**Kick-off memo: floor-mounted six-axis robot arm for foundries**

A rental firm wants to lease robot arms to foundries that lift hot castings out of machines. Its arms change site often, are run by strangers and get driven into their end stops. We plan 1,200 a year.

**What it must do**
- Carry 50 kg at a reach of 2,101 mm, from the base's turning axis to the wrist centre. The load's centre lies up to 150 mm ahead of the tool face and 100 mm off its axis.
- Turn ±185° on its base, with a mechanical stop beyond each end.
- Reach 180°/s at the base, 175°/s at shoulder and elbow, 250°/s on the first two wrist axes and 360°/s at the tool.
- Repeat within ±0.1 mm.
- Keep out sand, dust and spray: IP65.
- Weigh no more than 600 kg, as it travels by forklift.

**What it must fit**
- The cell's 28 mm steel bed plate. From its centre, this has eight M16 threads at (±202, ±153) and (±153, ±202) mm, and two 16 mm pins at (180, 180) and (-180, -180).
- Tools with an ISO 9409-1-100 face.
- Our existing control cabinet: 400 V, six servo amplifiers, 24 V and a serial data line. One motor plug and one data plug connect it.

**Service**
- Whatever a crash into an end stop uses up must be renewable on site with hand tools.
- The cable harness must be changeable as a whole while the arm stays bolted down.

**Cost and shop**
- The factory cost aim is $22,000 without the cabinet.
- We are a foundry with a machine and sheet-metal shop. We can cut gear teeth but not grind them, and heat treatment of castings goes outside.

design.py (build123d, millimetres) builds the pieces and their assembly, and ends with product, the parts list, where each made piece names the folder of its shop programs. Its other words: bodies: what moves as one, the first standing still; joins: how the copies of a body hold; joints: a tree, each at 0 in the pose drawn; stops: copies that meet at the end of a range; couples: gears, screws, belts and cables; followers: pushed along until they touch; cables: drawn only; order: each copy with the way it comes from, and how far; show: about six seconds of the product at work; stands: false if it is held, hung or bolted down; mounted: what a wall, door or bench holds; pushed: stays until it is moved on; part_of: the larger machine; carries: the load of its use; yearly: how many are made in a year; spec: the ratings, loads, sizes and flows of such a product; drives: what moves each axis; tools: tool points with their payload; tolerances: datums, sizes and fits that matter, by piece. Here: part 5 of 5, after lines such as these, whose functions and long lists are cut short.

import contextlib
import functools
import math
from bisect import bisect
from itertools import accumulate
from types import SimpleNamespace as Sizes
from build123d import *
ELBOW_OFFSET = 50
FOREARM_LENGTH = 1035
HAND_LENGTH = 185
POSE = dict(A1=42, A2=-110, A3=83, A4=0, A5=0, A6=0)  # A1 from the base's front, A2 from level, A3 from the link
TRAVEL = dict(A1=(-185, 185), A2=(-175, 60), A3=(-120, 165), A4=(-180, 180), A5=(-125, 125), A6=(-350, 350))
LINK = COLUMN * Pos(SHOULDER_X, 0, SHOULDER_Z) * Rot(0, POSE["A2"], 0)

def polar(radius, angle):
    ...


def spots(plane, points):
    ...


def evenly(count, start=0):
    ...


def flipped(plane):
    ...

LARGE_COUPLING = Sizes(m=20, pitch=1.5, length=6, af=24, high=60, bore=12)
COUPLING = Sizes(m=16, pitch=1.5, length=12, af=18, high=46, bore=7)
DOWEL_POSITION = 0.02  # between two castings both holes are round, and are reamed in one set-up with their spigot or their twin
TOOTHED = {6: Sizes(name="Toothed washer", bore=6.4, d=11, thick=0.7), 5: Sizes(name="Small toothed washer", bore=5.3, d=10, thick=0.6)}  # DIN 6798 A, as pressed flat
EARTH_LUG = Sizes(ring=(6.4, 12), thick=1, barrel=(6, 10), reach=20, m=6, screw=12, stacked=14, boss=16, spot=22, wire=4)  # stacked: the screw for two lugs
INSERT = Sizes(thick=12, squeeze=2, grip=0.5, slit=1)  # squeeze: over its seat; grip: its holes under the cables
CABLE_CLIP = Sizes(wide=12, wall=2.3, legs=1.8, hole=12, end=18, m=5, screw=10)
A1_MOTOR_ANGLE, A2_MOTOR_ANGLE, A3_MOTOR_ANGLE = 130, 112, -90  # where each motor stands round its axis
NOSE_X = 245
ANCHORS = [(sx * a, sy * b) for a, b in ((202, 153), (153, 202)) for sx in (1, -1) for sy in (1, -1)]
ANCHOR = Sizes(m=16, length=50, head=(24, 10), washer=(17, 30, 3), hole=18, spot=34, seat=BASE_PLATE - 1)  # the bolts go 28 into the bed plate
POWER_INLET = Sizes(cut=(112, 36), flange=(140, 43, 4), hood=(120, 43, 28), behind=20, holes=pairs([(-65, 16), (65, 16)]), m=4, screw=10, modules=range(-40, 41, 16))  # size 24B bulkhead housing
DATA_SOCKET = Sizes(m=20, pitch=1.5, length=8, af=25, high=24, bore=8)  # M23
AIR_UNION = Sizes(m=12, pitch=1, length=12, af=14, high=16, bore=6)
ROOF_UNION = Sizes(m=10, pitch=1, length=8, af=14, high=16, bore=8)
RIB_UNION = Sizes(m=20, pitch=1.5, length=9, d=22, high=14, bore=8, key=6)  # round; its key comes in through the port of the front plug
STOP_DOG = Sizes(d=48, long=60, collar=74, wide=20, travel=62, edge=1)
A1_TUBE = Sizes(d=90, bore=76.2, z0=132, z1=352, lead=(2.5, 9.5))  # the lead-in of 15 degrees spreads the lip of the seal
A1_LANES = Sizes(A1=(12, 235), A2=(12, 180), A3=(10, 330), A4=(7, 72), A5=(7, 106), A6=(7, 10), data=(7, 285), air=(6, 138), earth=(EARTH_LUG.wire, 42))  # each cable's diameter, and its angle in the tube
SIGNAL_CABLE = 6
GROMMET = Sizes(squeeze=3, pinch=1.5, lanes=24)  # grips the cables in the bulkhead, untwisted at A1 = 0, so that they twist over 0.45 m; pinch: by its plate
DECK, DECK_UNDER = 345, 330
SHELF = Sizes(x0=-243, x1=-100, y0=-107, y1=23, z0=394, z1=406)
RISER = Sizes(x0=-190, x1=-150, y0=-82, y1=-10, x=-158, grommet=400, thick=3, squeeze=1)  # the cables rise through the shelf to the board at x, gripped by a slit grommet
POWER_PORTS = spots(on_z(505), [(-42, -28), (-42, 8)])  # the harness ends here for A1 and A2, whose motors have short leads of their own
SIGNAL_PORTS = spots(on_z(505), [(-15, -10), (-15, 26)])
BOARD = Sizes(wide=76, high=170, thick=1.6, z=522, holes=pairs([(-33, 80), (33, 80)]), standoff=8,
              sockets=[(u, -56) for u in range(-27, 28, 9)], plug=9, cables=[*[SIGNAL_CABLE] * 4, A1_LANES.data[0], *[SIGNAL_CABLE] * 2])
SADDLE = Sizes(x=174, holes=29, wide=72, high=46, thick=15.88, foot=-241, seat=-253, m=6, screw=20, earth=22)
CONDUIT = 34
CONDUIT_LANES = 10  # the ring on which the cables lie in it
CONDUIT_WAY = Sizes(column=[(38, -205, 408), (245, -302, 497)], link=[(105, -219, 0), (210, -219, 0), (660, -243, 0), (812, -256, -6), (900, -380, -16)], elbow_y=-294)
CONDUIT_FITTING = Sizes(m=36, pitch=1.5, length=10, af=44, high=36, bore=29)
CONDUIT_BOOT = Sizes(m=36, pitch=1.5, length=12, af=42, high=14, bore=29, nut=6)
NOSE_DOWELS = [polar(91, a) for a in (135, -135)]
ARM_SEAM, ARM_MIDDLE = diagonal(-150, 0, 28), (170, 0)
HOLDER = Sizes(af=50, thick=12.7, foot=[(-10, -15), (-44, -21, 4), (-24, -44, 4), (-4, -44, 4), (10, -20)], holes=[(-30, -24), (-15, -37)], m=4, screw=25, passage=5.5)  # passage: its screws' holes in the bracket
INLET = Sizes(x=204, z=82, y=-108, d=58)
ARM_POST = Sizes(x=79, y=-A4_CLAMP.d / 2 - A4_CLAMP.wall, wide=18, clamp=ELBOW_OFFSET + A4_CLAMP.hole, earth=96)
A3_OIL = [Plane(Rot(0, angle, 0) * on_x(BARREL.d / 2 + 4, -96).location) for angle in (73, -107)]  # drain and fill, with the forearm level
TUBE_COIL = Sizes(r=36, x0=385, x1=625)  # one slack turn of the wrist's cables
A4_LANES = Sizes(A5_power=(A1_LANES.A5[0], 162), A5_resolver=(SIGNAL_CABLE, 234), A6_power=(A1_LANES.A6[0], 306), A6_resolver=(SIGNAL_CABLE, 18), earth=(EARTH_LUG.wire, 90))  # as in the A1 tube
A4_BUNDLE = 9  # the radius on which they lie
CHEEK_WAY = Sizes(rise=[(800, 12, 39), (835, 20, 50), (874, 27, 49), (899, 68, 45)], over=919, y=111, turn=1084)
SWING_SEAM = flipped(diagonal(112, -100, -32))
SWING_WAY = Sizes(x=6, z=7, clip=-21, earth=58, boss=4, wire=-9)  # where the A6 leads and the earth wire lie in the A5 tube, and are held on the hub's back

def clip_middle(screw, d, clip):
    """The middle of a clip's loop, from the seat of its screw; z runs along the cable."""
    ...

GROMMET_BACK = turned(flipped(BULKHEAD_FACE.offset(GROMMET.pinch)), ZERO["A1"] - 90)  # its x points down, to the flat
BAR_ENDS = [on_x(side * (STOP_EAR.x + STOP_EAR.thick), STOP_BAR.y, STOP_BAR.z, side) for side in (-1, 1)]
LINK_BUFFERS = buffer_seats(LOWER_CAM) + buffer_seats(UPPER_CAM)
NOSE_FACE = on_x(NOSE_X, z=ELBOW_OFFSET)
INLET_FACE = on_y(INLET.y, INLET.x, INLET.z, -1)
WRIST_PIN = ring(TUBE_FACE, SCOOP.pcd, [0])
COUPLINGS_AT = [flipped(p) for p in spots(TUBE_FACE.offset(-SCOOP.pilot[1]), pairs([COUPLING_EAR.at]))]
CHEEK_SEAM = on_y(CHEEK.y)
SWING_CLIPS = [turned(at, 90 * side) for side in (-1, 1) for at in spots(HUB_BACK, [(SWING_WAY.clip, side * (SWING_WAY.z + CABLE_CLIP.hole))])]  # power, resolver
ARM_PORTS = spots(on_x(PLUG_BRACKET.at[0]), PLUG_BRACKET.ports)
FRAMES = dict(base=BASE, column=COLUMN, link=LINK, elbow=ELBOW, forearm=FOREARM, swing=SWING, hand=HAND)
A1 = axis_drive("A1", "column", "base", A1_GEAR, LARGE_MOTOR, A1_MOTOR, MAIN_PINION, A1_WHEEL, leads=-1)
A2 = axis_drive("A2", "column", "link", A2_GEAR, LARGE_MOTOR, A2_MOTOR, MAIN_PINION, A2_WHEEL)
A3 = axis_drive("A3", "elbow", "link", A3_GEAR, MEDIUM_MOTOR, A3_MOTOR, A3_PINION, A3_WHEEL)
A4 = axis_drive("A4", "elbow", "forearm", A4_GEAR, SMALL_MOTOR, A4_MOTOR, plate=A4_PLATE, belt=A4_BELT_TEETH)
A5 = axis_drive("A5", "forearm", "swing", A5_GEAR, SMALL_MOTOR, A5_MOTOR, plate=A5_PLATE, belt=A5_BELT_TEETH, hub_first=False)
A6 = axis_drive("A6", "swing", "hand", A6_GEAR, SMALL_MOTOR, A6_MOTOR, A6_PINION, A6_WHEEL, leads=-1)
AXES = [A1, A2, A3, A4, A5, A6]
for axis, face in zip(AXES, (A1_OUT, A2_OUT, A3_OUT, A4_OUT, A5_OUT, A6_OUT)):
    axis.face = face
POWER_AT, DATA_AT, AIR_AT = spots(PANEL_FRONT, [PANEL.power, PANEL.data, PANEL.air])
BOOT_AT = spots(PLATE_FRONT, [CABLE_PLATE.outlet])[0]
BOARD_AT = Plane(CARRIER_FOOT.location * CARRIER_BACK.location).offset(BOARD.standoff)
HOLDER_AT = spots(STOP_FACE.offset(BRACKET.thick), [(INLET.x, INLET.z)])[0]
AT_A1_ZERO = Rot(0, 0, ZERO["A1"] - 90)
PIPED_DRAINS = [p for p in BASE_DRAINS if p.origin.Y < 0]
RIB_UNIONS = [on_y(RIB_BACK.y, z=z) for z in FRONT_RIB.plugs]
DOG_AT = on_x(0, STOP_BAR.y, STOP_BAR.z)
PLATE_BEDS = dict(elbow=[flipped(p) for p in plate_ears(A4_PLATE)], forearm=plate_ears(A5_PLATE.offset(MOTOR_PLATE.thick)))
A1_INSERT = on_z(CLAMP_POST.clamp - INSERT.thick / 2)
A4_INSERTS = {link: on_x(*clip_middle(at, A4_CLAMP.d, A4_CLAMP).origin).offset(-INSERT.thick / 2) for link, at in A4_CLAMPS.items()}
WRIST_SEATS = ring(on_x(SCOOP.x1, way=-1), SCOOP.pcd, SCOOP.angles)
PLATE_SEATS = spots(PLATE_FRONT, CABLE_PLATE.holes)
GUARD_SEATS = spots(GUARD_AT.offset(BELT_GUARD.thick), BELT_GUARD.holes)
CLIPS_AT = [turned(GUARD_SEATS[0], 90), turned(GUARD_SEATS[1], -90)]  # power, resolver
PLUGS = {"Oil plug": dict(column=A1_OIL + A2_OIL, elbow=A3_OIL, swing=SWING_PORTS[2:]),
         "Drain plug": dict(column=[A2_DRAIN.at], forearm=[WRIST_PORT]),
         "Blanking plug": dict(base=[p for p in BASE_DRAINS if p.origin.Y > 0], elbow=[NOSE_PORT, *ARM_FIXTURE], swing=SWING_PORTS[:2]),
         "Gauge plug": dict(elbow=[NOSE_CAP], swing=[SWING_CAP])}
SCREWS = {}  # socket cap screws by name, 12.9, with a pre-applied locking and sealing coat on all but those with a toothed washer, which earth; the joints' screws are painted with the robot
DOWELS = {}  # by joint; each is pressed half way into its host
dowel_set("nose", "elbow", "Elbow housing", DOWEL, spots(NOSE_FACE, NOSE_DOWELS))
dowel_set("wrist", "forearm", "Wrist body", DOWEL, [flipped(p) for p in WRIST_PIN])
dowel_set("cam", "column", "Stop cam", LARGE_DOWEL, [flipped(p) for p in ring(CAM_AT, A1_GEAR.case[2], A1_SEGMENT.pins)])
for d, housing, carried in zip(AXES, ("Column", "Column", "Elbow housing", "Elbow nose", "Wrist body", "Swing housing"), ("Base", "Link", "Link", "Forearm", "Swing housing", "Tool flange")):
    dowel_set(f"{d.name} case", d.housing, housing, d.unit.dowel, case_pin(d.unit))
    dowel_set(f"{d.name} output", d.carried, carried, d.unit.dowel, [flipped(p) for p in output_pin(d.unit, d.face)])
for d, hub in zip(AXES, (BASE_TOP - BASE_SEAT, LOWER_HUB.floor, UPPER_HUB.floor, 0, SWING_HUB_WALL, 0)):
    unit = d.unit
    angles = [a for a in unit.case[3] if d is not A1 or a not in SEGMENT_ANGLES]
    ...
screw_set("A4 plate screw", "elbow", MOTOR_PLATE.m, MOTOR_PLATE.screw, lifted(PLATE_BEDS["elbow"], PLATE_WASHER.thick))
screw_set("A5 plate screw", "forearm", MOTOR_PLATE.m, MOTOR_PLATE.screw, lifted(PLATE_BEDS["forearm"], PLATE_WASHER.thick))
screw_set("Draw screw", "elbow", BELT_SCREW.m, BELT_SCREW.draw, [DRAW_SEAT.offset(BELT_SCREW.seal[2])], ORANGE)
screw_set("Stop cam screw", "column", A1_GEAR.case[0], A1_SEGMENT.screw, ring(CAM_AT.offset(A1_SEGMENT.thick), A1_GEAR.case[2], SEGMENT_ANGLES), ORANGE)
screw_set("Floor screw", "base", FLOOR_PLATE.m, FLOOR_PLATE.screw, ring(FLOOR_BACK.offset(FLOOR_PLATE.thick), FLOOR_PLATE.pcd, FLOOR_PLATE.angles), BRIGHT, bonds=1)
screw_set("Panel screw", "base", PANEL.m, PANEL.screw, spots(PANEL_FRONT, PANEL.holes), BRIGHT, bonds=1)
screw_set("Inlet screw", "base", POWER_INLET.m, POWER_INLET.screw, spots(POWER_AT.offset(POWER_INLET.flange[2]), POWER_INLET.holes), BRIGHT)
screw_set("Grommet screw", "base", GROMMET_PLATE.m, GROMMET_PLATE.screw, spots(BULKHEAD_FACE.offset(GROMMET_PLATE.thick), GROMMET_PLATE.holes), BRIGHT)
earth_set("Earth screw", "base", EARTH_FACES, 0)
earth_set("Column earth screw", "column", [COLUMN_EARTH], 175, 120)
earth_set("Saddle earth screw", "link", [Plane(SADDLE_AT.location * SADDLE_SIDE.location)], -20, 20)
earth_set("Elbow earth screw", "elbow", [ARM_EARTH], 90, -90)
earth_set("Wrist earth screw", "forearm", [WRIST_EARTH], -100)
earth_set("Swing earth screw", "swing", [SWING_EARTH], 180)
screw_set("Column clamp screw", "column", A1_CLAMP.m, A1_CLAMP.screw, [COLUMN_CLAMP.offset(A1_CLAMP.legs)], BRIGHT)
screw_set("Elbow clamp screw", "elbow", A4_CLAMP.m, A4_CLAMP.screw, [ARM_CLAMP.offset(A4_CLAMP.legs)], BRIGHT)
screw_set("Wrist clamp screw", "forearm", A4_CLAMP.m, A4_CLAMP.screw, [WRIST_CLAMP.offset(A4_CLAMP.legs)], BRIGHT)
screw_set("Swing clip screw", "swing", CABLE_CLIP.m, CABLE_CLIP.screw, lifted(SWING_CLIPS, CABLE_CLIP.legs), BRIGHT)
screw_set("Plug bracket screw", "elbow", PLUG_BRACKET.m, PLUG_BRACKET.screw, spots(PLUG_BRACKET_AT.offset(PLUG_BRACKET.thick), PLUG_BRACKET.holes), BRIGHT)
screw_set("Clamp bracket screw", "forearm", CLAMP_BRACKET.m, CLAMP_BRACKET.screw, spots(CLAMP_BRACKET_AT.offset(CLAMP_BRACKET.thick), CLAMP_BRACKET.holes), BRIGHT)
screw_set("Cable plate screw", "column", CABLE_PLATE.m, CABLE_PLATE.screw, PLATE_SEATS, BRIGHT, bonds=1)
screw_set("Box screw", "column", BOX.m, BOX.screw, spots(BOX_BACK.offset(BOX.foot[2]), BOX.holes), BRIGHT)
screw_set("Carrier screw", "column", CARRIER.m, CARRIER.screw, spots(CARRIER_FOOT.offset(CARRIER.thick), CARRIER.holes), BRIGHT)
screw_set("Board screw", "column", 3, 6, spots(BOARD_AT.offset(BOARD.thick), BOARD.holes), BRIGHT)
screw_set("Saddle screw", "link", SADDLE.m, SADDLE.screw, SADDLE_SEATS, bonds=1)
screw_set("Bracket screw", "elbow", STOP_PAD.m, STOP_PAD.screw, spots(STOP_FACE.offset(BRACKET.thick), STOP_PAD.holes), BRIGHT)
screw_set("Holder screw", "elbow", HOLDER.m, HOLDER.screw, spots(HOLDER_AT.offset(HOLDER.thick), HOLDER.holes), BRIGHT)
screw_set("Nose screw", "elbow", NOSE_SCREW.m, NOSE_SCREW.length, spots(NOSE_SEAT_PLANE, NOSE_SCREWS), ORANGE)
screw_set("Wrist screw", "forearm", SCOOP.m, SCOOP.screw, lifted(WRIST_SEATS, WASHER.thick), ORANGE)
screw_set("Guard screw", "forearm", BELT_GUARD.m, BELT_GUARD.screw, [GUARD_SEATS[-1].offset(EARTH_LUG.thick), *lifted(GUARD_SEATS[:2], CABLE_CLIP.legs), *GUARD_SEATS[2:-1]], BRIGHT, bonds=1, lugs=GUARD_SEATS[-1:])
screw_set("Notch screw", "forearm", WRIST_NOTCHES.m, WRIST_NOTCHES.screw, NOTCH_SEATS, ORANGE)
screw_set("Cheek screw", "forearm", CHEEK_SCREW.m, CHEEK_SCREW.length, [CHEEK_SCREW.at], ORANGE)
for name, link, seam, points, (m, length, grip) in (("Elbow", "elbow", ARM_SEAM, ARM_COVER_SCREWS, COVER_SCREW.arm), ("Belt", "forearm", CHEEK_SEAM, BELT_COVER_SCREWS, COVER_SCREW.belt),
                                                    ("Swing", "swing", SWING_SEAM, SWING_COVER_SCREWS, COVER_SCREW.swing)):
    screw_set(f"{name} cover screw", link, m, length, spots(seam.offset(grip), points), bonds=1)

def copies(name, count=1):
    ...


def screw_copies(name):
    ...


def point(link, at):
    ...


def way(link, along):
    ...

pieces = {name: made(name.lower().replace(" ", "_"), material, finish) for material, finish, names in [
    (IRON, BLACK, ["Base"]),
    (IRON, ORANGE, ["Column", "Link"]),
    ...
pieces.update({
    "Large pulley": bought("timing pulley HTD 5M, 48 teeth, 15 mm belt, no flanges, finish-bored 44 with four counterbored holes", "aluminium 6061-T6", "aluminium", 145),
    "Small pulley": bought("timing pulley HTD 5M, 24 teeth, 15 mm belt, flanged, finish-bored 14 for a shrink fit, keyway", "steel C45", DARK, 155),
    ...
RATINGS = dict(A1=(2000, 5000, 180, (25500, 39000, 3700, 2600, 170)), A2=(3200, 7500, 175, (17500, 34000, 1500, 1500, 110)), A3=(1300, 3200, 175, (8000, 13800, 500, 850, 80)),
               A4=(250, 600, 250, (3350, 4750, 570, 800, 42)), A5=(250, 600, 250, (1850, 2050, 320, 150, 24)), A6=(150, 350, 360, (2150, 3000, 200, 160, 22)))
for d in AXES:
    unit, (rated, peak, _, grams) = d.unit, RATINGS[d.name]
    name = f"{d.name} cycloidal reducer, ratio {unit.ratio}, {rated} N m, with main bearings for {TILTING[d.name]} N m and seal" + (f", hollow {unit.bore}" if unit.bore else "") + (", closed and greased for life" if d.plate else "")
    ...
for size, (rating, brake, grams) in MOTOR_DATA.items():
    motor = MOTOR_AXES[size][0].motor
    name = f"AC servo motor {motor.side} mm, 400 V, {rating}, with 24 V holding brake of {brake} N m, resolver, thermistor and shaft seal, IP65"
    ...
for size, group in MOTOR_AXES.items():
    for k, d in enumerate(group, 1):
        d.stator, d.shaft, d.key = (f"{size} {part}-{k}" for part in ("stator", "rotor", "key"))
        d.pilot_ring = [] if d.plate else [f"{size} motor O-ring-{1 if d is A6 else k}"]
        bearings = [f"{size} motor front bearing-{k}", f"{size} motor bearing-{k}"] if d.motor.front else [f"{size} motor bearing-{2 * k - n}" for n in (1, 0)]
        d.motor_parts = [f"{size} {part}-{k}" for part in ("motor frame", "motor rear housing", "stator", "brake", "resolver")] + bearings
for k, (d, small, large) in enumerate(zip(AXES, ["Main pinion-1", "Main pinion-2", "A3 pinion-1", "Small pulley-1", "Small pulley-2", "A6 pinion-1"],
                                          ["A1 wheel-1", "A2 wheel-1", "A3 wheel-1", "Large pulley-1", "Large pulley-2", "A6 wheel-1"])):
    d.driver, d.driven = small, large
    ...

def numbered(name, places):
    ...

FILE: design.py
OIL_PLUGS, DRAIN_PLUGS, BLANKING_PLUGS, GAUGE_PLUGS = (numbered(name, places) for name, places in PLUGS.items())
PLATE_WASHERS, LUGS = numbered("Plate washer", PLATE_BEDS), numbered("Earth lug", {name: s.lugs for name, s in SCREWS.items()})
BONDS = {name: names for m, size in TOOTHED.items() for name, names in numbered(size.name, {name: s.bonds for name, s in SCREWS.items() if s.m == m}).items()}
ARM_COUPLINGS = ["Large coupling-1", *copies("Power coupling", 3)[1:], *copies("Resolver coupling", 4)[1:]]
COLUMN_COUPLINGS = copies("Large coupling", 3)[1:] + copies("Resolver coupling", 6)[4:]
LINK_STOPS, SWING_CLIP_COPIES = copies("Shoulder buffer", 2) + copies("Buffer", 2), ["Power clip-2", "Resolver clip-2"]
bodies = {link: [f"{name}-1" for name in names] for link, names in dict(
    base=["Base"],
    column=["Column", "Tube seal", "Stop cam", "Box gasket", "Converter box", "Board carrier", "Resolver board", "Plate gasket", "Cable plate", "Conduit boot", "Boot locknut", "Riser grommet", "A1 clamp", "A1 insert"],
    link=["Link", "Conduit saddle"],
    elbow=["Elbow housing", "Elbow gasket", "Elbow cover", "Elbow nose", "A4 belt", "Motor plate", "Conduit bracket", "Conduit holder", "Conduit fitting", "Plug bracket", "A4 clamp", "A4 insert", "Draw seal"],
    forearm=["Forearm", "Wrist body", "Belt gasket", "Belt cover", "A5 belt", "A4 guard tube", "Wrist O-ring", "Belt guard", "Power clip", "Resolver clip", "Power coupling", "Resolver coupling", "Clamp bracket", "Jack screw"],
    swing=["Swing housing", "Swing gasket", "Swing cover", "A5 guard tube"],
    hand=["Tool flange"]).items()}
bodies["column"] += copies("Standoff", len(BOARD.holes)) + COLUMN_COUPLINGS + copies("Plate spacer", len(PLATE_SEATS))
bodies["link"] += LINK_STOPS
bodies["elbow"] += ARM_COUPLINGS
bodies["swing"] += SWING_CLIP_COPIES
bodies["forearm"] += ["Motor plate-2", "A4 clamp-2", "A4 insert-2", *copies("Guard spacer", len(GUARD_SEATS)), *copies("Wrist washer", len(WRIST_SEATS))]
bodies["dog"] = ["Stop dog-1", *copies("Dog bush", 2)]
for s in DOWELS.values():
    bodies[s.link] += s.copies
for link, names in [*OIL_PLUGS.items(), *DRAIN_PLUGS.items(), *BLANKING_PLUGS.items(), *GAUGE_PLUGS.items(), *PLATE_WASHERS.items()]:
    bodies[link] += names
for d in AXES:
    bodies[d.housing] += [*d.case_parts, d.o_ring, *d.motor_parts, *d.pilot_ring, *d.plug_copies]
    bodies[d.carried] += [d.output, *d.face_ring]
    bodies[f"{d.name} input"] = [d.input, d.driven]
    bodies[f"{d.name} rotor"] = [d.shaft, d.key, d.driver]
for name, s in SCREWS.items():
    bodies[s.body] += screw_copies(name) + LUGS[name] + BONDS.get(name, [])

# The ranges are the controller's. Beyond them A1 drives its dog into a ring after 1.5 degrees, A2 meets its buffers after 2, A3 its buffers after 2 and 6,
# and A5 the wrist body after 2; A4 and A6 have no stop.
joints, couples, links = [], [], list(FRAMES)
for d, on, moves, along in zip(AXES, links, links[1:], [(0, 0, 1), (0, 1, 0), (0, 1, 0), (1, 0, 0), (0, 1, 0), (1, 0, 0)]):
    inward = d.unit.seat.z_dir.dot(Vector(along)) * (1 if d.carried == moves else -1)
    joints += [{"name": d.name, "type": "hinge", "on": on, "moves": moves, "at": point(d.housing, d.unit.seat.origin), "axis": way(moves, along), "range": [end - POSE[d.name] for end in TRAVEL[d.name]]},
               *[{"name": f"{d.name} {part}", "type": "hinge", "on": d.housing, "moves": f"{d.name} {part}", "at": point(d.housing, at.origin), "axis": way(d.housing, d.unit.seat.z_dir)}
                 for part, at in (("input", d.unit.seat), ("rotor", d.flange))]]
    couples += [{"follows": f"{d.name} input", "drive": d.name, "ratio": -round(inward) * d.unit.ratio, "between": [d.input, d.output], "unit": True},
                {"follows": f"{d.name} rotor", "drive": f"{d.name} input", "between": [d.driver, d.driven], **({"belt": f"{d.name} belt-1"} if d.plate else {"ratio": d.ratio})}]
joints += [{"name": "A1 dog", "type": "slide", "on": "base", "moves": "dog", "at": point("base", DOG_AT.origin), "axis": [1, 0, 0], "range": [-STOP_DOG.travel, STOP_DOG.travel]}]


# ---------------------------------------------------------------- order of assembly
def put(names, link=None, along=None, travel=30):
    names = [names] if isinstance(names, str) else list(names)
    return {"put": names, "from": way(link, along), "travel": travel} if link else {"put": names}


def slide_in(name, link, *moves):
    return {"put": [name], "path": [[round(v * Vector(move).length, 3) for v in way(link, move)] for move in moves]}


def drive_home(name, travel=0):
    s = SCREWS[name]
    return put(screw_copies(name), s.link, s.seats[0].z_dir, travel or s.length + 2)


def bond(name):
    """Lugs, toothed washers, and then the screws."""
    s = SCREWS[name]
    return [*[put(part, s.link, s.seats[0].z_dir) for part in LUGS[name] + BONDS[name]], drive_home(name)]


def from_the_side(names, link, seats, lift):
    """One by one, where there is only the room to lift each clear of its hole."""
    middle = sum((p.origin for p in seats), Vector()) / len(seats)
    return [slide_in(name, link, p.z_dir * lift, (p.origin - middle).normalized() * 200) for name, p in zip(names, seats)]


def screws_from_the_side(name):
    s = SCREWS[name]
    return from_the_side(screw_copies(name), s.link, s.seats, s.length + 1)


def ports(names, link, planes, travel=16):
    return [put(name, link, p.z_dir, travel) for name, p in zip(names, planes)]


def group(name, *steps):
    return {"group": name, "steps": list(steps)}


def pin(joint):
    s = DOWELS[joint]
    return put(s.copies, s.link, s.mouths[0].z_dir, s.size.length)


def gear_steps(d):
    back = -d.unit.seat.z_dir
    return [put(d.o_ring, d.housing, back, d.unit.sunk + 5), put(d.driven, d.housing, back, 30), drive_home(f"{d.name} wheel screw")]


def reducer_steps(d):
    return [put([*d.case_parts, d.output, d.input]), *[put(name, d.housing, d.unit.seat.z_dir, 10) for name in d.face_ring]]


def reducer_group(d):
    return group(f"{d.name} gear", *reducer_steps(d), *gear_steps(d))


def seat_reducer(d, name=None, travel=110):
    return [pin(f"{d.name} case"), put(name or f"@{d.name} gear", d.housing, d.unit.seat.z_dir, travel), drive_home(f"{d.name} case screw")]


def motor_group(d, plate=None):
    ahead = d.flange.z_dir
    steps = [put([*d.motor_parts, d.shaft]), *[put(name, d.housing, ahead, d.motor.shaft[1]) for name in d.pilot_ring], put(d.key, d.housing, d.rotor.x_dir, 10)]
    steps += [put(plate, d.housing, ahead, 35), drive_home(f"{d.name} motor screw")] if plate else []
    steps += [put("Jack screw-1", d.housing, X)] if d is A5 else []
    return group(f"{d.name} motor", *steps, put(d.driver, d.housing, ahead, 40))


def plug_in(d):
    return put(d.plug_copies, d.housing, d.plugs[0].z_dir, d.motor.plug.socket + 1)


def close(name, link, seam, cover=None):
    return [put(f"{name} gasket-1", link, seam.z_dir, 150), put(cover or f"{name} cover-1", link, seam.z_dir, 150), *bond(f"{name} cover screw")]


X, Y, Z = Vector(1, 0, 0), Vector(0, 1, 0), Vector(0, 0, 1)
A4_WAY_OUT = X * -30, (0, -21, 8), X * -112, (-88, 11, 0), Y * 200
# The belts are endless: each is hung on its small pulley and slid sideways onto the large one, which is listed as wound
# The screw in its motor plate's edge is then turned until a span sounds at 340 Hz (A4) or 165 Hz (A5), which is 250 N a span, and only then are the plate's screws driven home.
# The belts pull 275 N at the declared peak and 365 at the motor's.
# The A4 motor goes in and out over the A3 motor. For a new belt the wrist's cable set is unplugged in the elbow, and its plugs pass through the loop.
# The nose goes onto the elbow housing with anaerobic flange sealant, which is left out
order = [
    *[reducer_group(d) for d in (A1, A2, A3, A5)],
    *[motor_group(d) for d in (A1, A2, A3, A6)], motor_group(A4, "Motor plate-1"), motor_group(A5, "Motor plate-2"),
    group("panel", put("Connector panel-1"), put(["Power inlet-1", "Data socket-1", "Air union-1"], "base", Y), drive_home("Inlet screw")),
    *[group(name, put(clamp), put(insert, link, along)) for name, clamp, insert, link, along in (
        ("column clamp", "A1 clamp-1", "A1 insert-1", "column", Z), ("elbow clamp", "A4 clamp-1", "A4 insert-1", "elbow", X), ("wrist clamp", "A4 clamp-2", "A4 insert-2", "forearm", X))],
    group("couplings", put("Plug bracket-1"), put(ARM_COUPLINGS, "elbow", X)),
    group("saddle", put("Conduit saddle-1"), *bond("Saddle earth screw")),
    group("dog", put("Stop dog-1"), put("Dog bush-1", "base", X), put("Dog bush-2", "base", -X)),
    group("foot", put("Base-1"), put("A1 guard tube-1", "base", Z), pin("A1 output"), put(BLANKING_PLUGS["base"] + copies("Roof union", 2), "base", -Z), put(copies("Front plug", 2), "base", -Y),
          slide_in("Rib union-1", "base", (0, 150, 0), (0, 0, -170)), slide_in("Rib union-2", "base", (0, 11, 0), (0, 0, 30), (0, 150, 0), (0, 0, -100)),
          put(copies("Stop ring", 2), "base", Z, 80), put("@dog", "base", Z, 80), put("Stop bar-1", "base", -X, 2 * BAR_ENDS[1].origin.X + 5), put(["Bar screw-1", *copies("Ring screw", 2)], "base", Y)),
    group("cam", put("Stop cam-1"), pin("cam")),
    group("converter", put("Board carrier-1"), put(copies("Standoff", len(BOARD.holes)), "column", -X), put("Resolver board-1", "column", X), drive_home("Board screw")),
    group("outlet", put("Cable plate-1"), put("Conduit boot-1", "column", -Y), put("Boot locknut-1", "column", Y)),
    group("upper arm", put("Link-1"), pin("A2 output"), pin("A3 output"), *ports(LINK_STOPS, "link", LINK_BUFFERS)),
    group("flange", put("Tool flange-1"), pin("A6 output")),
    group("hand", *reducer_steps(A6), put("@flange", "hand", X), drive_home("A6 output screw"), *gear_steps(A6)),
    group("swing", put("Swing housing-1"), put("A5 guard tube-1", "swing", Y), pin("A5 output"), *seat_reducer(A6, "@hand", 60),
          put(OIL_PLUGS["swing"] + BLANKING_PLUGS["swing"] + GAUGE_PLUGS["swing"], "swing", -Y, 40)),

    # The wrist is finished on the bench, with its own two leads from the couplings to the A6 motor, and with its cable set to the elbow.
    group("wrist", put("Wrist body-1"), put("Wrist O-ring-1", "forearm", -X), pin("wrist"), put(DRAIN_PLUGS["forearm"], "forearm", -Y), drive_home("Notch screw"), drive_home("Cheek screw"), *seat_reducer(A5, travel=60),
          put("@A5 motor", "forearm", Y, 170), {"put": ["A5 belt-1"], "in_place": "wound"}, put(PLATE_WASHERS["forearm"], "forearm", Y), drive_home("A5 plate screw"), plug_in(A5),
          put(["Power coupling-1", "Resolver coupling-1"], "forearm", -X), *bond("Wrist earth screw"),
          put("Clamp bracket-1", "forearm", -X), drive_home("Clamp bracket screw"), put("@wrist clamp", "forearm", Y), drive_home("Wrist clamp screw"),
          put("@swing", "swing", -Y, 90), drive_home("A5 output screw"), put(SWING_CLIP_COPIES, "swing", -Y), drive_home("Swing clip screw"), *bond("Swing earth screw"),
          slide_in("@A6 motor", "swing", (-33, 0, 0), (0, -150, 0)),
          *[slide_in(name, "swing", X * -125, Y * -150) for name in screw_copies("A6 motor screw")], plug_in(A6),
          put(copies("Guard spacer", len(GUARD_SEATS)), "forearm", Y), put("Belt guard-1", "forearm", Y, 40), put(["Power clip-1", "Resolver clip-1"], "forearm", Y), *bond("Guard screw"),
          *close("Swing", "swing", SWING_SEAM), *close("Belt", "forearm", CHEEK_SEAM)),
    group("A4 gear", *reducer_steps(A4)),
    group("tube", put("Forearm-1"), put("A4 guard tube-1", "forearm", -X), pin("A4 output"), put("@A4 gear", "forearm", -X, 130), drive_home("A4 output screw"), *gear_steps(A4)),
    group("nose", put("Elbow nose-1"), pin("A4 case"), put(BLANKING_PLUGS["elbow"][0], "elbow", -Z), put(GAUGE_PLUGS["elbow"], "elbow", -Z)),
    group("elbow", put("Elbow housing-1"), put(BLANKING_PLUGS["elbow"][1:], "elbow", Y), *ports(OIL_PLUGS["elbow"], "elbow", A3_OIL), *seat_reducer(A3),
          put("@A3 motor", "elbow", Y, 260), drive_home("A3 motor screw"), *[slide_in(name, "elbow", X * 9, Y * 200) for name in A3.plug_copies],
          put("@couplings", "elbow", Y, 200), drive_home("Plug bracket screw"),
          pin("nose"), put("@nose", "elbow", X, 130), drive_home("Nose screw"), put("@tube", "elbow", X, 120), *screws_from_the_side("A4 case screw"),
          slide_in("@A4 motor", "elbow", *A4_WAY_OUT), {"put": ["A4 belt-1"], "in_place": "wound"}, put("Draw seal-1", "elbow", Y), drive_home("Draw screw"),
          *[slide_in(name, "elbow", X * -165, Y * 200) for name in PLATE_WASHERS["elbow"] + screw_copies("A4 plate screw")], put("Conduit bracket-1", "elbow", -Y), drive_home("Bracket screw")),
    put("Column-1"), put("Tube seal-1", "column", -Z), *seat_reducer(A1), put("@cam", "column", -Z, 80), drive_home("Stop cam screw"),
    put("@foot", "base", -Z, 220), drive_home("A1 output screw"), put("Floor gasket-1", "base", -Z), put("Floor plate-1", "base", -Z), *bond("Floor screw"),
    *ports(OIL_PLUGS["column"], "column", PLUGS["Oil plug"]["column"]), put(DRAIN_PLUGS["column"], "column", Y, 16), put(COLUMN_COUPLINGS, "column", Z),
    slide_in("@A1 motor", "column", (0, 0, 64), (*polar(250, A1_MOTOR_ANGLE), 0)), drive_home("A1 motor screw", 420), plug_in(A1),
    *seat_reducer(A2), put("@A2 motor", "column", Y, 120), drive_home("A2 motor screw"), plug_in(A2),
    # The harness comes pinned and tested, in its conduit. From the column's window its inlet modules are drawn down the A1 tube and out of the rear box, so the floor stays shut.
    put("Cable grommet-1", "base", Y, 190), put("Grommet plate-1", "base", Y, 190), drive_home("Grommet screw"), *bond("Earth screw"),
    put("@column clamp", "column", -Y, 180), drive_home("Column clamp screw"), *bond("Column earth screw"),
    put("Riser grommet-1", "column", Z), put("Box gasket-1", "column", Z), put("@converter", "column", Z), drive_home("Carrier screw"),
    put("@upper arm", "link", -Y, 60), drive_home("A2 output screw"),
    put("@elbow", "elbow", Y, 90), drive_home("A3 output screw"),
    # The conduit is led up through the link; its inserts and the two plugs of A4 pass the elbow's inlet one by one.
    slide_in("@saddle", "link", X * -120, Y * -120), *bond("Saddle screw"), put("Conduit fitting-1", "elbow", -Y), put("Conduit holder-1", "elbow", -Y), drive_home("Holder screw"),
    *[slide_in(name, "elbow", Y * -7, X * -75, Y * 200) for name in A4.plug_copies],
    # The wrist's cable set is drawn through the A4 tube as the wrist meets the forearm, and is plugged in and clamped in the elbow.
    put("@wrist", "forearm", X, 130), *from_the_side(copies("Wrist washer", len(WRIST_SEATS)), "forearm", WRIST_SEATS, 1), *screws_from_the_side("Wrist screw"),
    put("@elbow clamp", "elbow", Y, 200), drive_home("Elbow clamp screw"),
    *[slide_in(name, "elbow", Y * 30, X * -12, Y * 200) for name in LUGS["Elbow earth screw"] + BONDS["Elbow earth screw"]], drive_home("Elbow earth screw", 200), *close("Elbow", "elbow", ARM_SEAM),
    slide_in("Converter box-1", "column", Z * 220, X * -300), *[slide_in(name, "column", Z * 280, X * -300) for name in screw_copies("Box screw")],
    put("Plate gasket-1", "column", -Y), put(copies("Plate spacer", len(PLATE_SEATS)), "column", -Y), put("@outlet", "column", -Y), *bond("Cable plate screw"),
    put("Panel gasket-1", "base", Y), put("@panel", "base", Y), *bond("Panel screw"),
    *from_the_side(copies("Anchor washer", len(ANCHORS)), "base", spots(Plane.XY, ANCHORS), 5),
    *from_the_side(copies("Anchor bolt", len(ANCHORS)), "base", spots(Plane.XY, ANCHORS), ANCHOR.length + 1)]

# ---------------------------------------------------------------- cables
# Supply, from the control cabinet through the base panel:
#   400 V three-phase from six servo amplifiers, and 24 V for each brake (1 A), at the power inlet, with protective earth;
#   24 V, 1 A and the RS-485 data pair for the resolver board at the data socket; purge air at 0.03 bar at the air union.
#   The cabinet's battery keeps this 24 V up after a power cut, until the axes stand and the board has stored their turn counts.
#   The cabinet holds the mains fuses, and each amplifier limits its motor's current; the board has its own 1 A fuse.
#   The stop button and the gate switch act in the cabinet: they take off the amplifiers' torque and the brakes' 24 V.
# A1, A2 motor and brake (19 A, 45 A for a second): 4 x 2.5 + 2 x 0.75 mm2, 12 mm, from the inlet through the A1 tube to a coupling on the column, and on by a short lead.
# A3 motor and brake (9 A, 22 A for a second): 4 x 1.5 + 2 x 0.5 mm2, 10 mm, through the A1 tube and the conduit to a coupling in the elbow, and on by a short lead.
# A4, A5, A6 motor and brake (2.4 A, 7 A for a second): 4 x 0.5 + 2 x 0.25 mm2, 7 mm, likewise. A4 ends at its motor; A5 and A6 go on from their couplings in the elbow
#   through the A4 tube, as the wrist's cable set, and A6 through a second coupling and the A5 tube.
# Resolver and thermistor of A1 to A6: 4 pairs and shield, 6 mm, from J1 to J6 of the resolver board along the same ways; J7 takes the data cable.
#   The board excites them with 7 V and samples all six at one instant; each shield ends on its socket's earth pin.
# Earth: a 6 mm2 wire from the inlet to bare metal in the base, and 4 mm2 wires with lugs from there to column, link, elbow, wrist body and swing housing, one across each joint.
#   Panel, floor plate, cable plate, saddle and the three motor covers are bonded by a toothed washer under one screw; each motor also has its earth core.
#   At the saddle the two wires leave the conduit by a clip-on branch, which is left out
# The cables twist freely between a clamp on each side of A1 (grommet, column) and of A4 (elbow, wrist), and between the clips on each side of A5; no plug takes any twist.
# Harness, wrist's cable set and short leads are made and tested on a board, and each is changed as a whole: every end is a keyed plug, insert or module.
# Between the boot on the column and the fitting on the elbow, the cables of A3 to A6 and the air tube lie inside the conduit.
def route(d, *legs):
    """Link, point and direction along corners, which are given as a link's name and its points; each corner is rounded as widely as its two sides allow."""
    corners = [(link, Vector(point(link, at))) for link, *points in legs for at in points]
    sides = [b - a for (_, a), (_, b) in zip(corners, corners[1:])]
    turns = [0, *(math.tan(math.radians(a.get_angle(b)) / 2) for a, b in zip(sides, sides[1:])), 0]
    through = [(*corners[0], sides[0])]
    for k in range(1, len(sides)):
        back = turns[k] * min(12 * d, *(sides[k + n].length / max(turns[k + n] + turns[k + n + 1], 1e-6) for n in (-1, 0)))
        through += [(corners[k][0], corners[k][1] + side.normalized() * back * sign, side) for side, sign in ((sides[k - 1], -1), (sides[k], 1))]
    through += [(*corners[-1], sides[-1])]
    return [(link, at, side.normalized()) for (link, at, side), after in zip(through, [*through[1:], None]) if not after or (after[1] - at).length > 1]


def cable(d, finish, through):
    return {"d": d, "finish": finish, "through": [[link, [round(v, 2) for v in at], [round(v, 4) for v in side]] for link, at, side in through]}


def tail(d, which, beyond_end=0):
    """On the line in which a cable leaves a motor's power (0) or resolver (1) plug."""
    return d.plugs[which].from_local_coords((d.motor.plug.tail + beyond_end, 0, d.motor.plug.high))


def up_the_tube(start, angle):
    """From the panel through the grommet, then up the tube in the same place of the bundle."""
    x, y = polar(GROMMET.lanes, angle)
    gripped, under = GROMMET_BACK.from_local_coords((x, y, 0)), tuple((AT_A1_ZERO * Pos(x, y)).position)[:2]
    return ("base", start, start - Y * 30, gripped + Y * 34, gripped - Y * 26, (*under, gripped.Z), (*under, A1_TUBE.z0 + 10)), ("column", (x, y, DECK), (x, y, A1_INSERT.origin.Z + INSERT.thick + 1)), (x, y)


def conduit_ends(angle, ring_r=CONDUIT_LANES):
    """Where a cable lies in the boot and in the fitting: in the middle, or on a ring round it."""
    u, v = (0, 0) if angle is None else polar(ring_r, angle)
    return BOOT_END + Vector(u, 0, -v), FITTING_END + Vector(u, 0, v)


def in_conduit(angle, ring_r=CONDUIT_LANES):
    """Beside the conduit's middle line, with a slow lay that brings the cable to its place in the fitting."""
    across = [Vector(way("column", X))]
    for (_, _, a), (_, _, b) in zip(CONDUIT_ROUTE, CONDUIT_ROUTE[1:]):
        across += [across[-1] - (a + b) * (across[-1].dot(b) / (1 + a.dot(b)))]
    lay = -across[-1].get_signed_angle(Vector(way("elbow", X)), -CONDUIT_ROUTE[-1][2]) / (len(across) - 1)
    return [(link, at if angle is None else at + v.rotate(Axis((0, 0, 0), side), k * lay - angle) * ring_r, side) for k, ((link, at, side), v) in enumerate(zip(CONDUIT_ROUTE, across))]


def from_board(lane):
    u, v = BOARD.sockets[lane]
    end = BOARD_AT.from_local_coords((u, v, BOARD.thick + BOARD.plug))
    return end, (RISER.x, end.Y, end.Z), (RISER.x, end.Y, SHELF.z0 - 2), (RISER.x, end.Y, LANE_Z), (-95, end.Y, LANE_Z)


def through_a4(start, angle):
    """From the elbow's clamp to the wrist's. The one loose turn between takes up the twist of A4, and lets the wrist be drawn off far enough to unplug it."""
    (v, w), turn = polar(A4_BUNDLE, angle), [(0, 0), *[polar(TUBE_COIL.r, a) for a in evenly(4, 135)]]
    first, second = (at.from_local_coords((v, w, 0)) for at in A4_INSERTS.values())
    coil = [(TUBE_COIL.x0 + (TUBE_COIL.x1 - TUBE_COIL.x0) * k / 5, v + y, w + z) for k, (y, z) in enumerate(turn)]
    return ("elbow", *start, first - X * 12, (NOSE_X + 5, v, ELBOW_OFFSET + w)), ("forearm", *coil, (TUBE_COIL.x1, second.Y, second.Z), second + X * (INSERT.thick + 1), second + X * 33)


def lug_end(name, k, beyond_end=0):
    return SCREWS[name].lugs[k].from_local_coords((EARTH_LUG.reach + beyond_end, 0, EARTH_LUG.barrel[0] / 2))


def wrist_lead(size, which):
    """From its coupling up beside the belt guard, through the clip and round the slack loop into the A5 tube, and through the clip in the swing housing to the A6 motor."""
    lane, w = CHEEK_WAY, SWING_WAY.z * (2 * which - 1)
    clip, last = (clip_middle(at[which], size, CABLE_CLIP).origin for at in (CLIPS_AT, SWING_CLIPS))
    rise = [(x, y, math.copysign(z, w)) for x, y, z in lane.rise]
    behind = tail(A6, which, 22)
    return route(size, ("forearm", COUPLINGS_AT[which].offset(-COUPLING.length).origin, *rise, (lane.over, clip.Y, clip.Z), clip - X * 14, clip + X * 10, clip + X * 25, (FOREARM_LENGTH, lane.y, clip.Z),
                        (lane.turn, lane.y, clip.Z), (lane.turn, lane.y, w), (FOREARM_LENGTH, lane.y, w), (FOREARM_LENGTH, 86, w)),
                 ("swing", (SWING_WAY.x, 34, w), (SWING_WAY.x, last.Y, w), (behind.X, last.Y, w), behind - Z * 38, behind, tail(A6, which)))


LANE_Z = 368  # where the resolver cables cross the deck
POWER, SIGNAL = "orange rubber", "green rubber"
BOOT_END, FITTING_END = BOOT_AT.offset(2 - CONDUIT_BOOT.length).origin, INLET_FACE.offset(2 - CONDUIT_FITTING.length).origin
CONTACTS = [p.origin for p in spots(POWER_AT.offset(-POWER_INLET.behind), [(POWER_INLET.modules[k], 0) for k in (0, 1, 2, 5, 4, 3)])]
LEADS = [(5, None, None), (6, None, None), (0, None, 225), (1, 0, 45), (2, 90, 135), (3, 315, 180)]  # socket on the board; places of the power and the resolver cable in the conduit
# In the turret: the height at which a power cable turns over, its last straight run, the x at which a resolver cable leaves the deck, and that one's last straight run
TURRET_LANES = [(410, 39, -62, 35), (430, 39, -48, 37), (420, 38, -70, 40), (422, 88, -30, 84), (420, 20, -48, 40), (420, 42, -50, 40)]
# To each port in the elbow: the y at which its cable turns back, the y and z of its lane, and the x of the turn behind the port
ARM_LANES = [(-46, -40, 127, -94), (-22, -20, 117, -94), (-36, 2, 115, -56), (-49, -49, 111, -72), (-28, -30, 119, -76), (-30, -34, 113, -48)]
CONDUIT_ROUTE = route(CONDUIT, ("column", BOOT_AT.offset(CONDUIT_BOOT.high).origin, *CONDUIT_WAY.column), ("link", *CONDUIT_WAY.link),
                      ("elbow", (INLET.x, CONDUIT_WAY.elbow_y, INLET.z), HOLDER_AT.offset(HOLDER.thick / 2).origin, INLET_FACE.offset(CONDUIT_FITTING.high).origin))
cables = [cable(CONDUIT, "black plastic", CONDUIT_ROUTE)]
for d, contact, (lane, *places), (crest, power_run, leave, signal_run) in zip(AXES, CONTACTS, LEADS, TURRET_LANES):
    thick, angle = getattr(A1_LANES, d.name)
    *rise, (x, y) = up_the_tube(contact, angle)
    board = from_board(lane)
    lines = [(0, thick, POWER, [*rise, ("column", (x, y, crest))], power_run), (1, SIGNAL_CABLE, SIGNAL, [("column", *board, (leave, board[0].Y, LANE_Z))], signal_run)]
    if d.housing == "column":
        for (which, size, finish, legs, run), ports_at, coupling in zip(lines, (POWER_PORTS, SIGNAL_PORTS), (LARGE_COUPLING, COUPLING)):
            port, end, out = ports_at[AXES.index(d)].origin, tail(d, which), tail(d, which, 50 if d is A2 else 54 - 24 * which)
            over = [(port.X, port.Y, out.Z), out] if d is A1 else [(port.X, port.Y, end.Z), (port.X, 130, end.Z), out]
            cables += [cable(size, finish, route(size, *legs, ("column", port - Z * (coupling.length + run), port - Z * coupling.length))),
                       cable(size, finish, route(size, ("column", port + Z * coupling.high, *over, end)))]
        continue
    for (which, size, finish, legs, run), place in zip(lines, places):
        (boot, start), end = conduit_ends(place), tail(d, which)
        below = [*legs, ("column", boot + Y * run, boot)]
        if d is A4:
            inside = [start + Y * (70 - 30 * which), (INLET.x - 11 * which, end.Y, end.Z), end]
        else:
            k = 2 * (A3, A5, A6).index(d) + which
            (turn, v, w, back), port, coupling = ARM_LANES[k], ARM_PORTS[k].origin, COUPLING if k else LARGE_COUPLING
            inside, plug = [(start.X, turn, start.Z), (125, v, w), (back, v, w), (back, port.Y, port.Z), port - X * coupling.length], port + X * coupling.high
            if d is A3:
                legs = [("elbow", plug, (end.X + 26 * which, plug.Y, plug.Z), (end.X, plug.Y, end.Z), end)]
            else:
                legs = through_a4([plug, plug + X * 12], list(vars(A4_LANES).values())[k - 2][1])
                wrist_plug = COUPLINGS_AT[which].offset(COUPLING.high).origin
                legs += (("forearm", (735, end.Y + 22, end.Z), tail(d, which, 22), end) if d is A5 else ("forearm", wrist_plug - X * 20, wrist_plug),)
            cables += [cable(size, finish, route(size, *legs)), *([cable(size, finish, wrist_lead(size, which))] if d is A6 else [])]
        cables.append(cable(size, finish, route(size, *below) + in_conduit(place) + route(size, ("elbow", start, *inside))))
size, angle = A1_LANES.data
*rise, (x, y) = up_the_tube(DATA_AT.offset(2 - DATA_SOCKET.length).origin, angle)
cables.append(cable(size, "black rubber", route(size, *rise, ("column", (x, y, 406), (-32, from_board(4)[0].Y, 406), (-76, from_board(4)[0].Y, LANE_Z), *from_board(4)[::-1]))))
(size, angle), place = A1_LANES.air, 270
(*rise, (x, y)), (boot, outlet) = up_the_tube(AIR_AT.offset(2 - AIR_UNION.length).origin, angle), conduit_ends(place)
cables.append(cable(size, "blue plastic", route(size, *rise, ("column", (x, y, 420), boot + Y * 40, boot)) + in_conduit(place) + route(size, ("elbow", outlet, outlet + Y * 10))))
lug, earth_pin = lug_end("Earth screw", 0), POWER_AT.from_local_coords((0, 15, -POWER_INLET.behind))
(size, angle), (place, ring_r) = A1_LANES.earth, (247, 12.3)
(*rise, (x, y)), (boot, start), lane = up_the_tube(lug_end("Earth screw", 1, 14), angle), conduit_ends(place, ring_r), in_conduit(place, ring_r)
branch, beside = next((k, p) for k, (link, at, _) in enumerate(lane) if link == "link" and (p := (LINK.inverse() * Pos(at)).position).X > SADDLE.x)
(_, onward, ahead), down = lane[branch + 1], FOREARM_LENGTH + SWING_WAY.wire
to_wrist = through_a4([lug_end("Elbow earth screw", 1), lug_end("Elbow earth screw", 1, 14), (ARM_POST.x - 34, 0, ELBOW_OFFSET + A4_BUNDLE)], A4_LANES.earth[1])
cables += [cable(size, "#9acd32 rubber", wire) for wire in (
    route(size, ("base", lug, lug + X * 15, (lug.X + 15, lug.Y - 32, lug.Z), (earth_pin.X, lug.Y - 32, earth_pin.Z), earth_pin)),
    route(size, ("base", lug_end("Earth screw", 1)), *rise, ("column", (x, y, 395), lug_end("Column earth screw", 0, 14), lug_end("Column earth screw", 0))),
    route(size, ("column", lug_end("Column earth screw", 1), lug_end("Column earth screw", 1, 14), (boot.X, -40, 445), boot + Y * 25, boot)) + lane[:branch]
    + route(size, ("link", beside, beside + X * 24, lug_end("Saddle earth screw", 1, 20), lug_end("Saddle earth screw", 1))),
    route(size, ("link", lug_end("Saddle earth screw", 0), lug_end("Saddle earth screw", 0, 24)))[:1] + [("link", onward + ahead * 110, ahead)] + lane[branch + 2:]
    + route(size, ("elbow", start, start + Y * 55, lug_end("Elbow earth screw", 0, 30), lug_end("Elbow earth screw", 0))),
    route(size, *to_wrist, ("forearm", to_wrist[-1][-1] + X * 30, lug_end("Wrist earth screw", 0, 13) - X * 24, lug_end("Wrist earth screw", 0, 13), lug_end("Wrist earth screw", 0))),
    route(size, ("forearm", lug_end("Guard screw", 0), lug_end("Guard screw", 0, 10), (down - 20, CHEEK_WAY.y, 0), (down, CHEEK_WAY.y, 0), (down, 86, 0)),
          ("swing", (SWING_WAY.wire, 28, 0), (SWING_WAY.wire, lug_end("Swing earth screw", 0).Y, 0), lug_end("Swing earth screw", 0))))]
for port, union in zip(sorted(PIPED_DRAINS, key=lambda p: p.origin.X), RIB_UNIONS):  # A1 oil is filled at the upper plug in the rib and drained at the lower
    start, end = port.offset(ROOF_UNION.high).origin, union.offset(RIB_UNION.high).origin
    low = min(end.Z + 6, 70)
    cables.append(cable(8, "white plastic", route(8, ("base", start, (start.X, start.Y, low), (0, -112, low), end + Y * 24, end))))


def true_places(*mouths):
    return {"features": [{"at": [round(v, 3) for v in p.offset(-1).origin], "position": DOWEL_POSITION} for p in mouths]}

product = {
    "name": "Six-axis industrial robot arm, 50 kg, 2.1 m, foundry version",
    "yearly": 1200,
    "pieces": pieces,
    "bodies": bodies,
    "joins": [*[[d.driver, d.shaft, "press"] for d in AXES],  # keyed and shrunk on: warmed to 200 C, and drawn up to the shoulder by the thread in the shaft's end, so that no force passes the motor's bearings
              ["Cable grommet-1", "Base-1", "press"], ["Riser grommet-1", "Column-1", "press"], ["A1 guard tube-1", "Base-1", "press"],
              ["A4 guard tube-1", "Forearm-1", "press"], ["A5 guard tube-1", "Swing housing-1", "press"], ["Tube seal-1", "Column-1", "press"],
              *[[insert, clamp, "clamp"] for axis, count in (("A1", 1), ("A4", 2)) for insert, clamp in zip(copies(f"{axis} insert", count), copies(f"{axis} clamp", count))],
              *[[name, "Stop dog-1", "press"] for name in copies("Dog bush", 2)],
              *[[name, "Board carrier-1", "press"] for name in copies("Standoff", len(BOARD.holes))],
              *[[name, s.host, "press"] for s in DOWELS.values() for name in s.copies]],
    "joints": joints,
    "stops": [{"joint": "A1 dog", "at": side * STOP_DOG.travel, "between": ["Stop dog-1", name]} for side, name in zip((-1, 1), copies("Stop ring", 2))],
    "followers": [{"joint": "A1 dog", "between": ["Stop dog-1", "Stop cam-1"], "pushed": True}],
    "couples": couples,
    "drives": [{"joint": d.name, "by": [d.stator, d.shaft], **dict(zip(("rated", "peak", "speed"), RATINGS[d.name])), "brake": True} for d in AXES],
    "tools": [{"on": "Tool flange-1", "at": point("hand", (HAND_LENGTH, 0, 0)), "payload_kg": 50}],
    "carries": [{"on": ["Tool flange-1"], "newtons": 490}],
    "cables": cables,
    "order": order,
    "show": [{"move": {"A1": -42, "A2": 35, "A3": 5, "A5": 60}, "seconds": 1.3},
             {"move": {"A2": 62, "A3": -8, "A5": 63, "A6": 90}, "seconds": 0.8},
             {"move": {"A2": 20, "A3": 0, "A5": 45}, "seconds": 0.8},
             {"move": {"A1": -140, "A4": 95, "A5": -70, "A6": -120}, "seconds": 1.3},
             {"move": {"A2": 55, "A3": -25, "A4": -90, "A5": 60, "A6": 240}, "seconds": 1.3},
             {"move": {name: 0 for name in POSE}, "seconds": 1.5}],
    "stands": False,
    "mounted": ["Base-1", *copies("Anchor bolt", len(ANCHORS))],
    "part_of": "robot cell",
    "spec": {"grams": 535000, "volts": 400, "ip": 65, "mates": [["Tool flange-1", "PCD 100"]]},
    "tolerances": {"Elbow housing": true_places(*spots(NOSE_FACE, NOSE_DOWELS)), "Elbow nose": true_places(*spots(flipped(NOSE_FACE), NOSE_DOWELS)),
                   "Forearm": true_places(*WRIST_PIN), "Wrist body": true_places(*map(flipped, WRIST_PIN))},
}
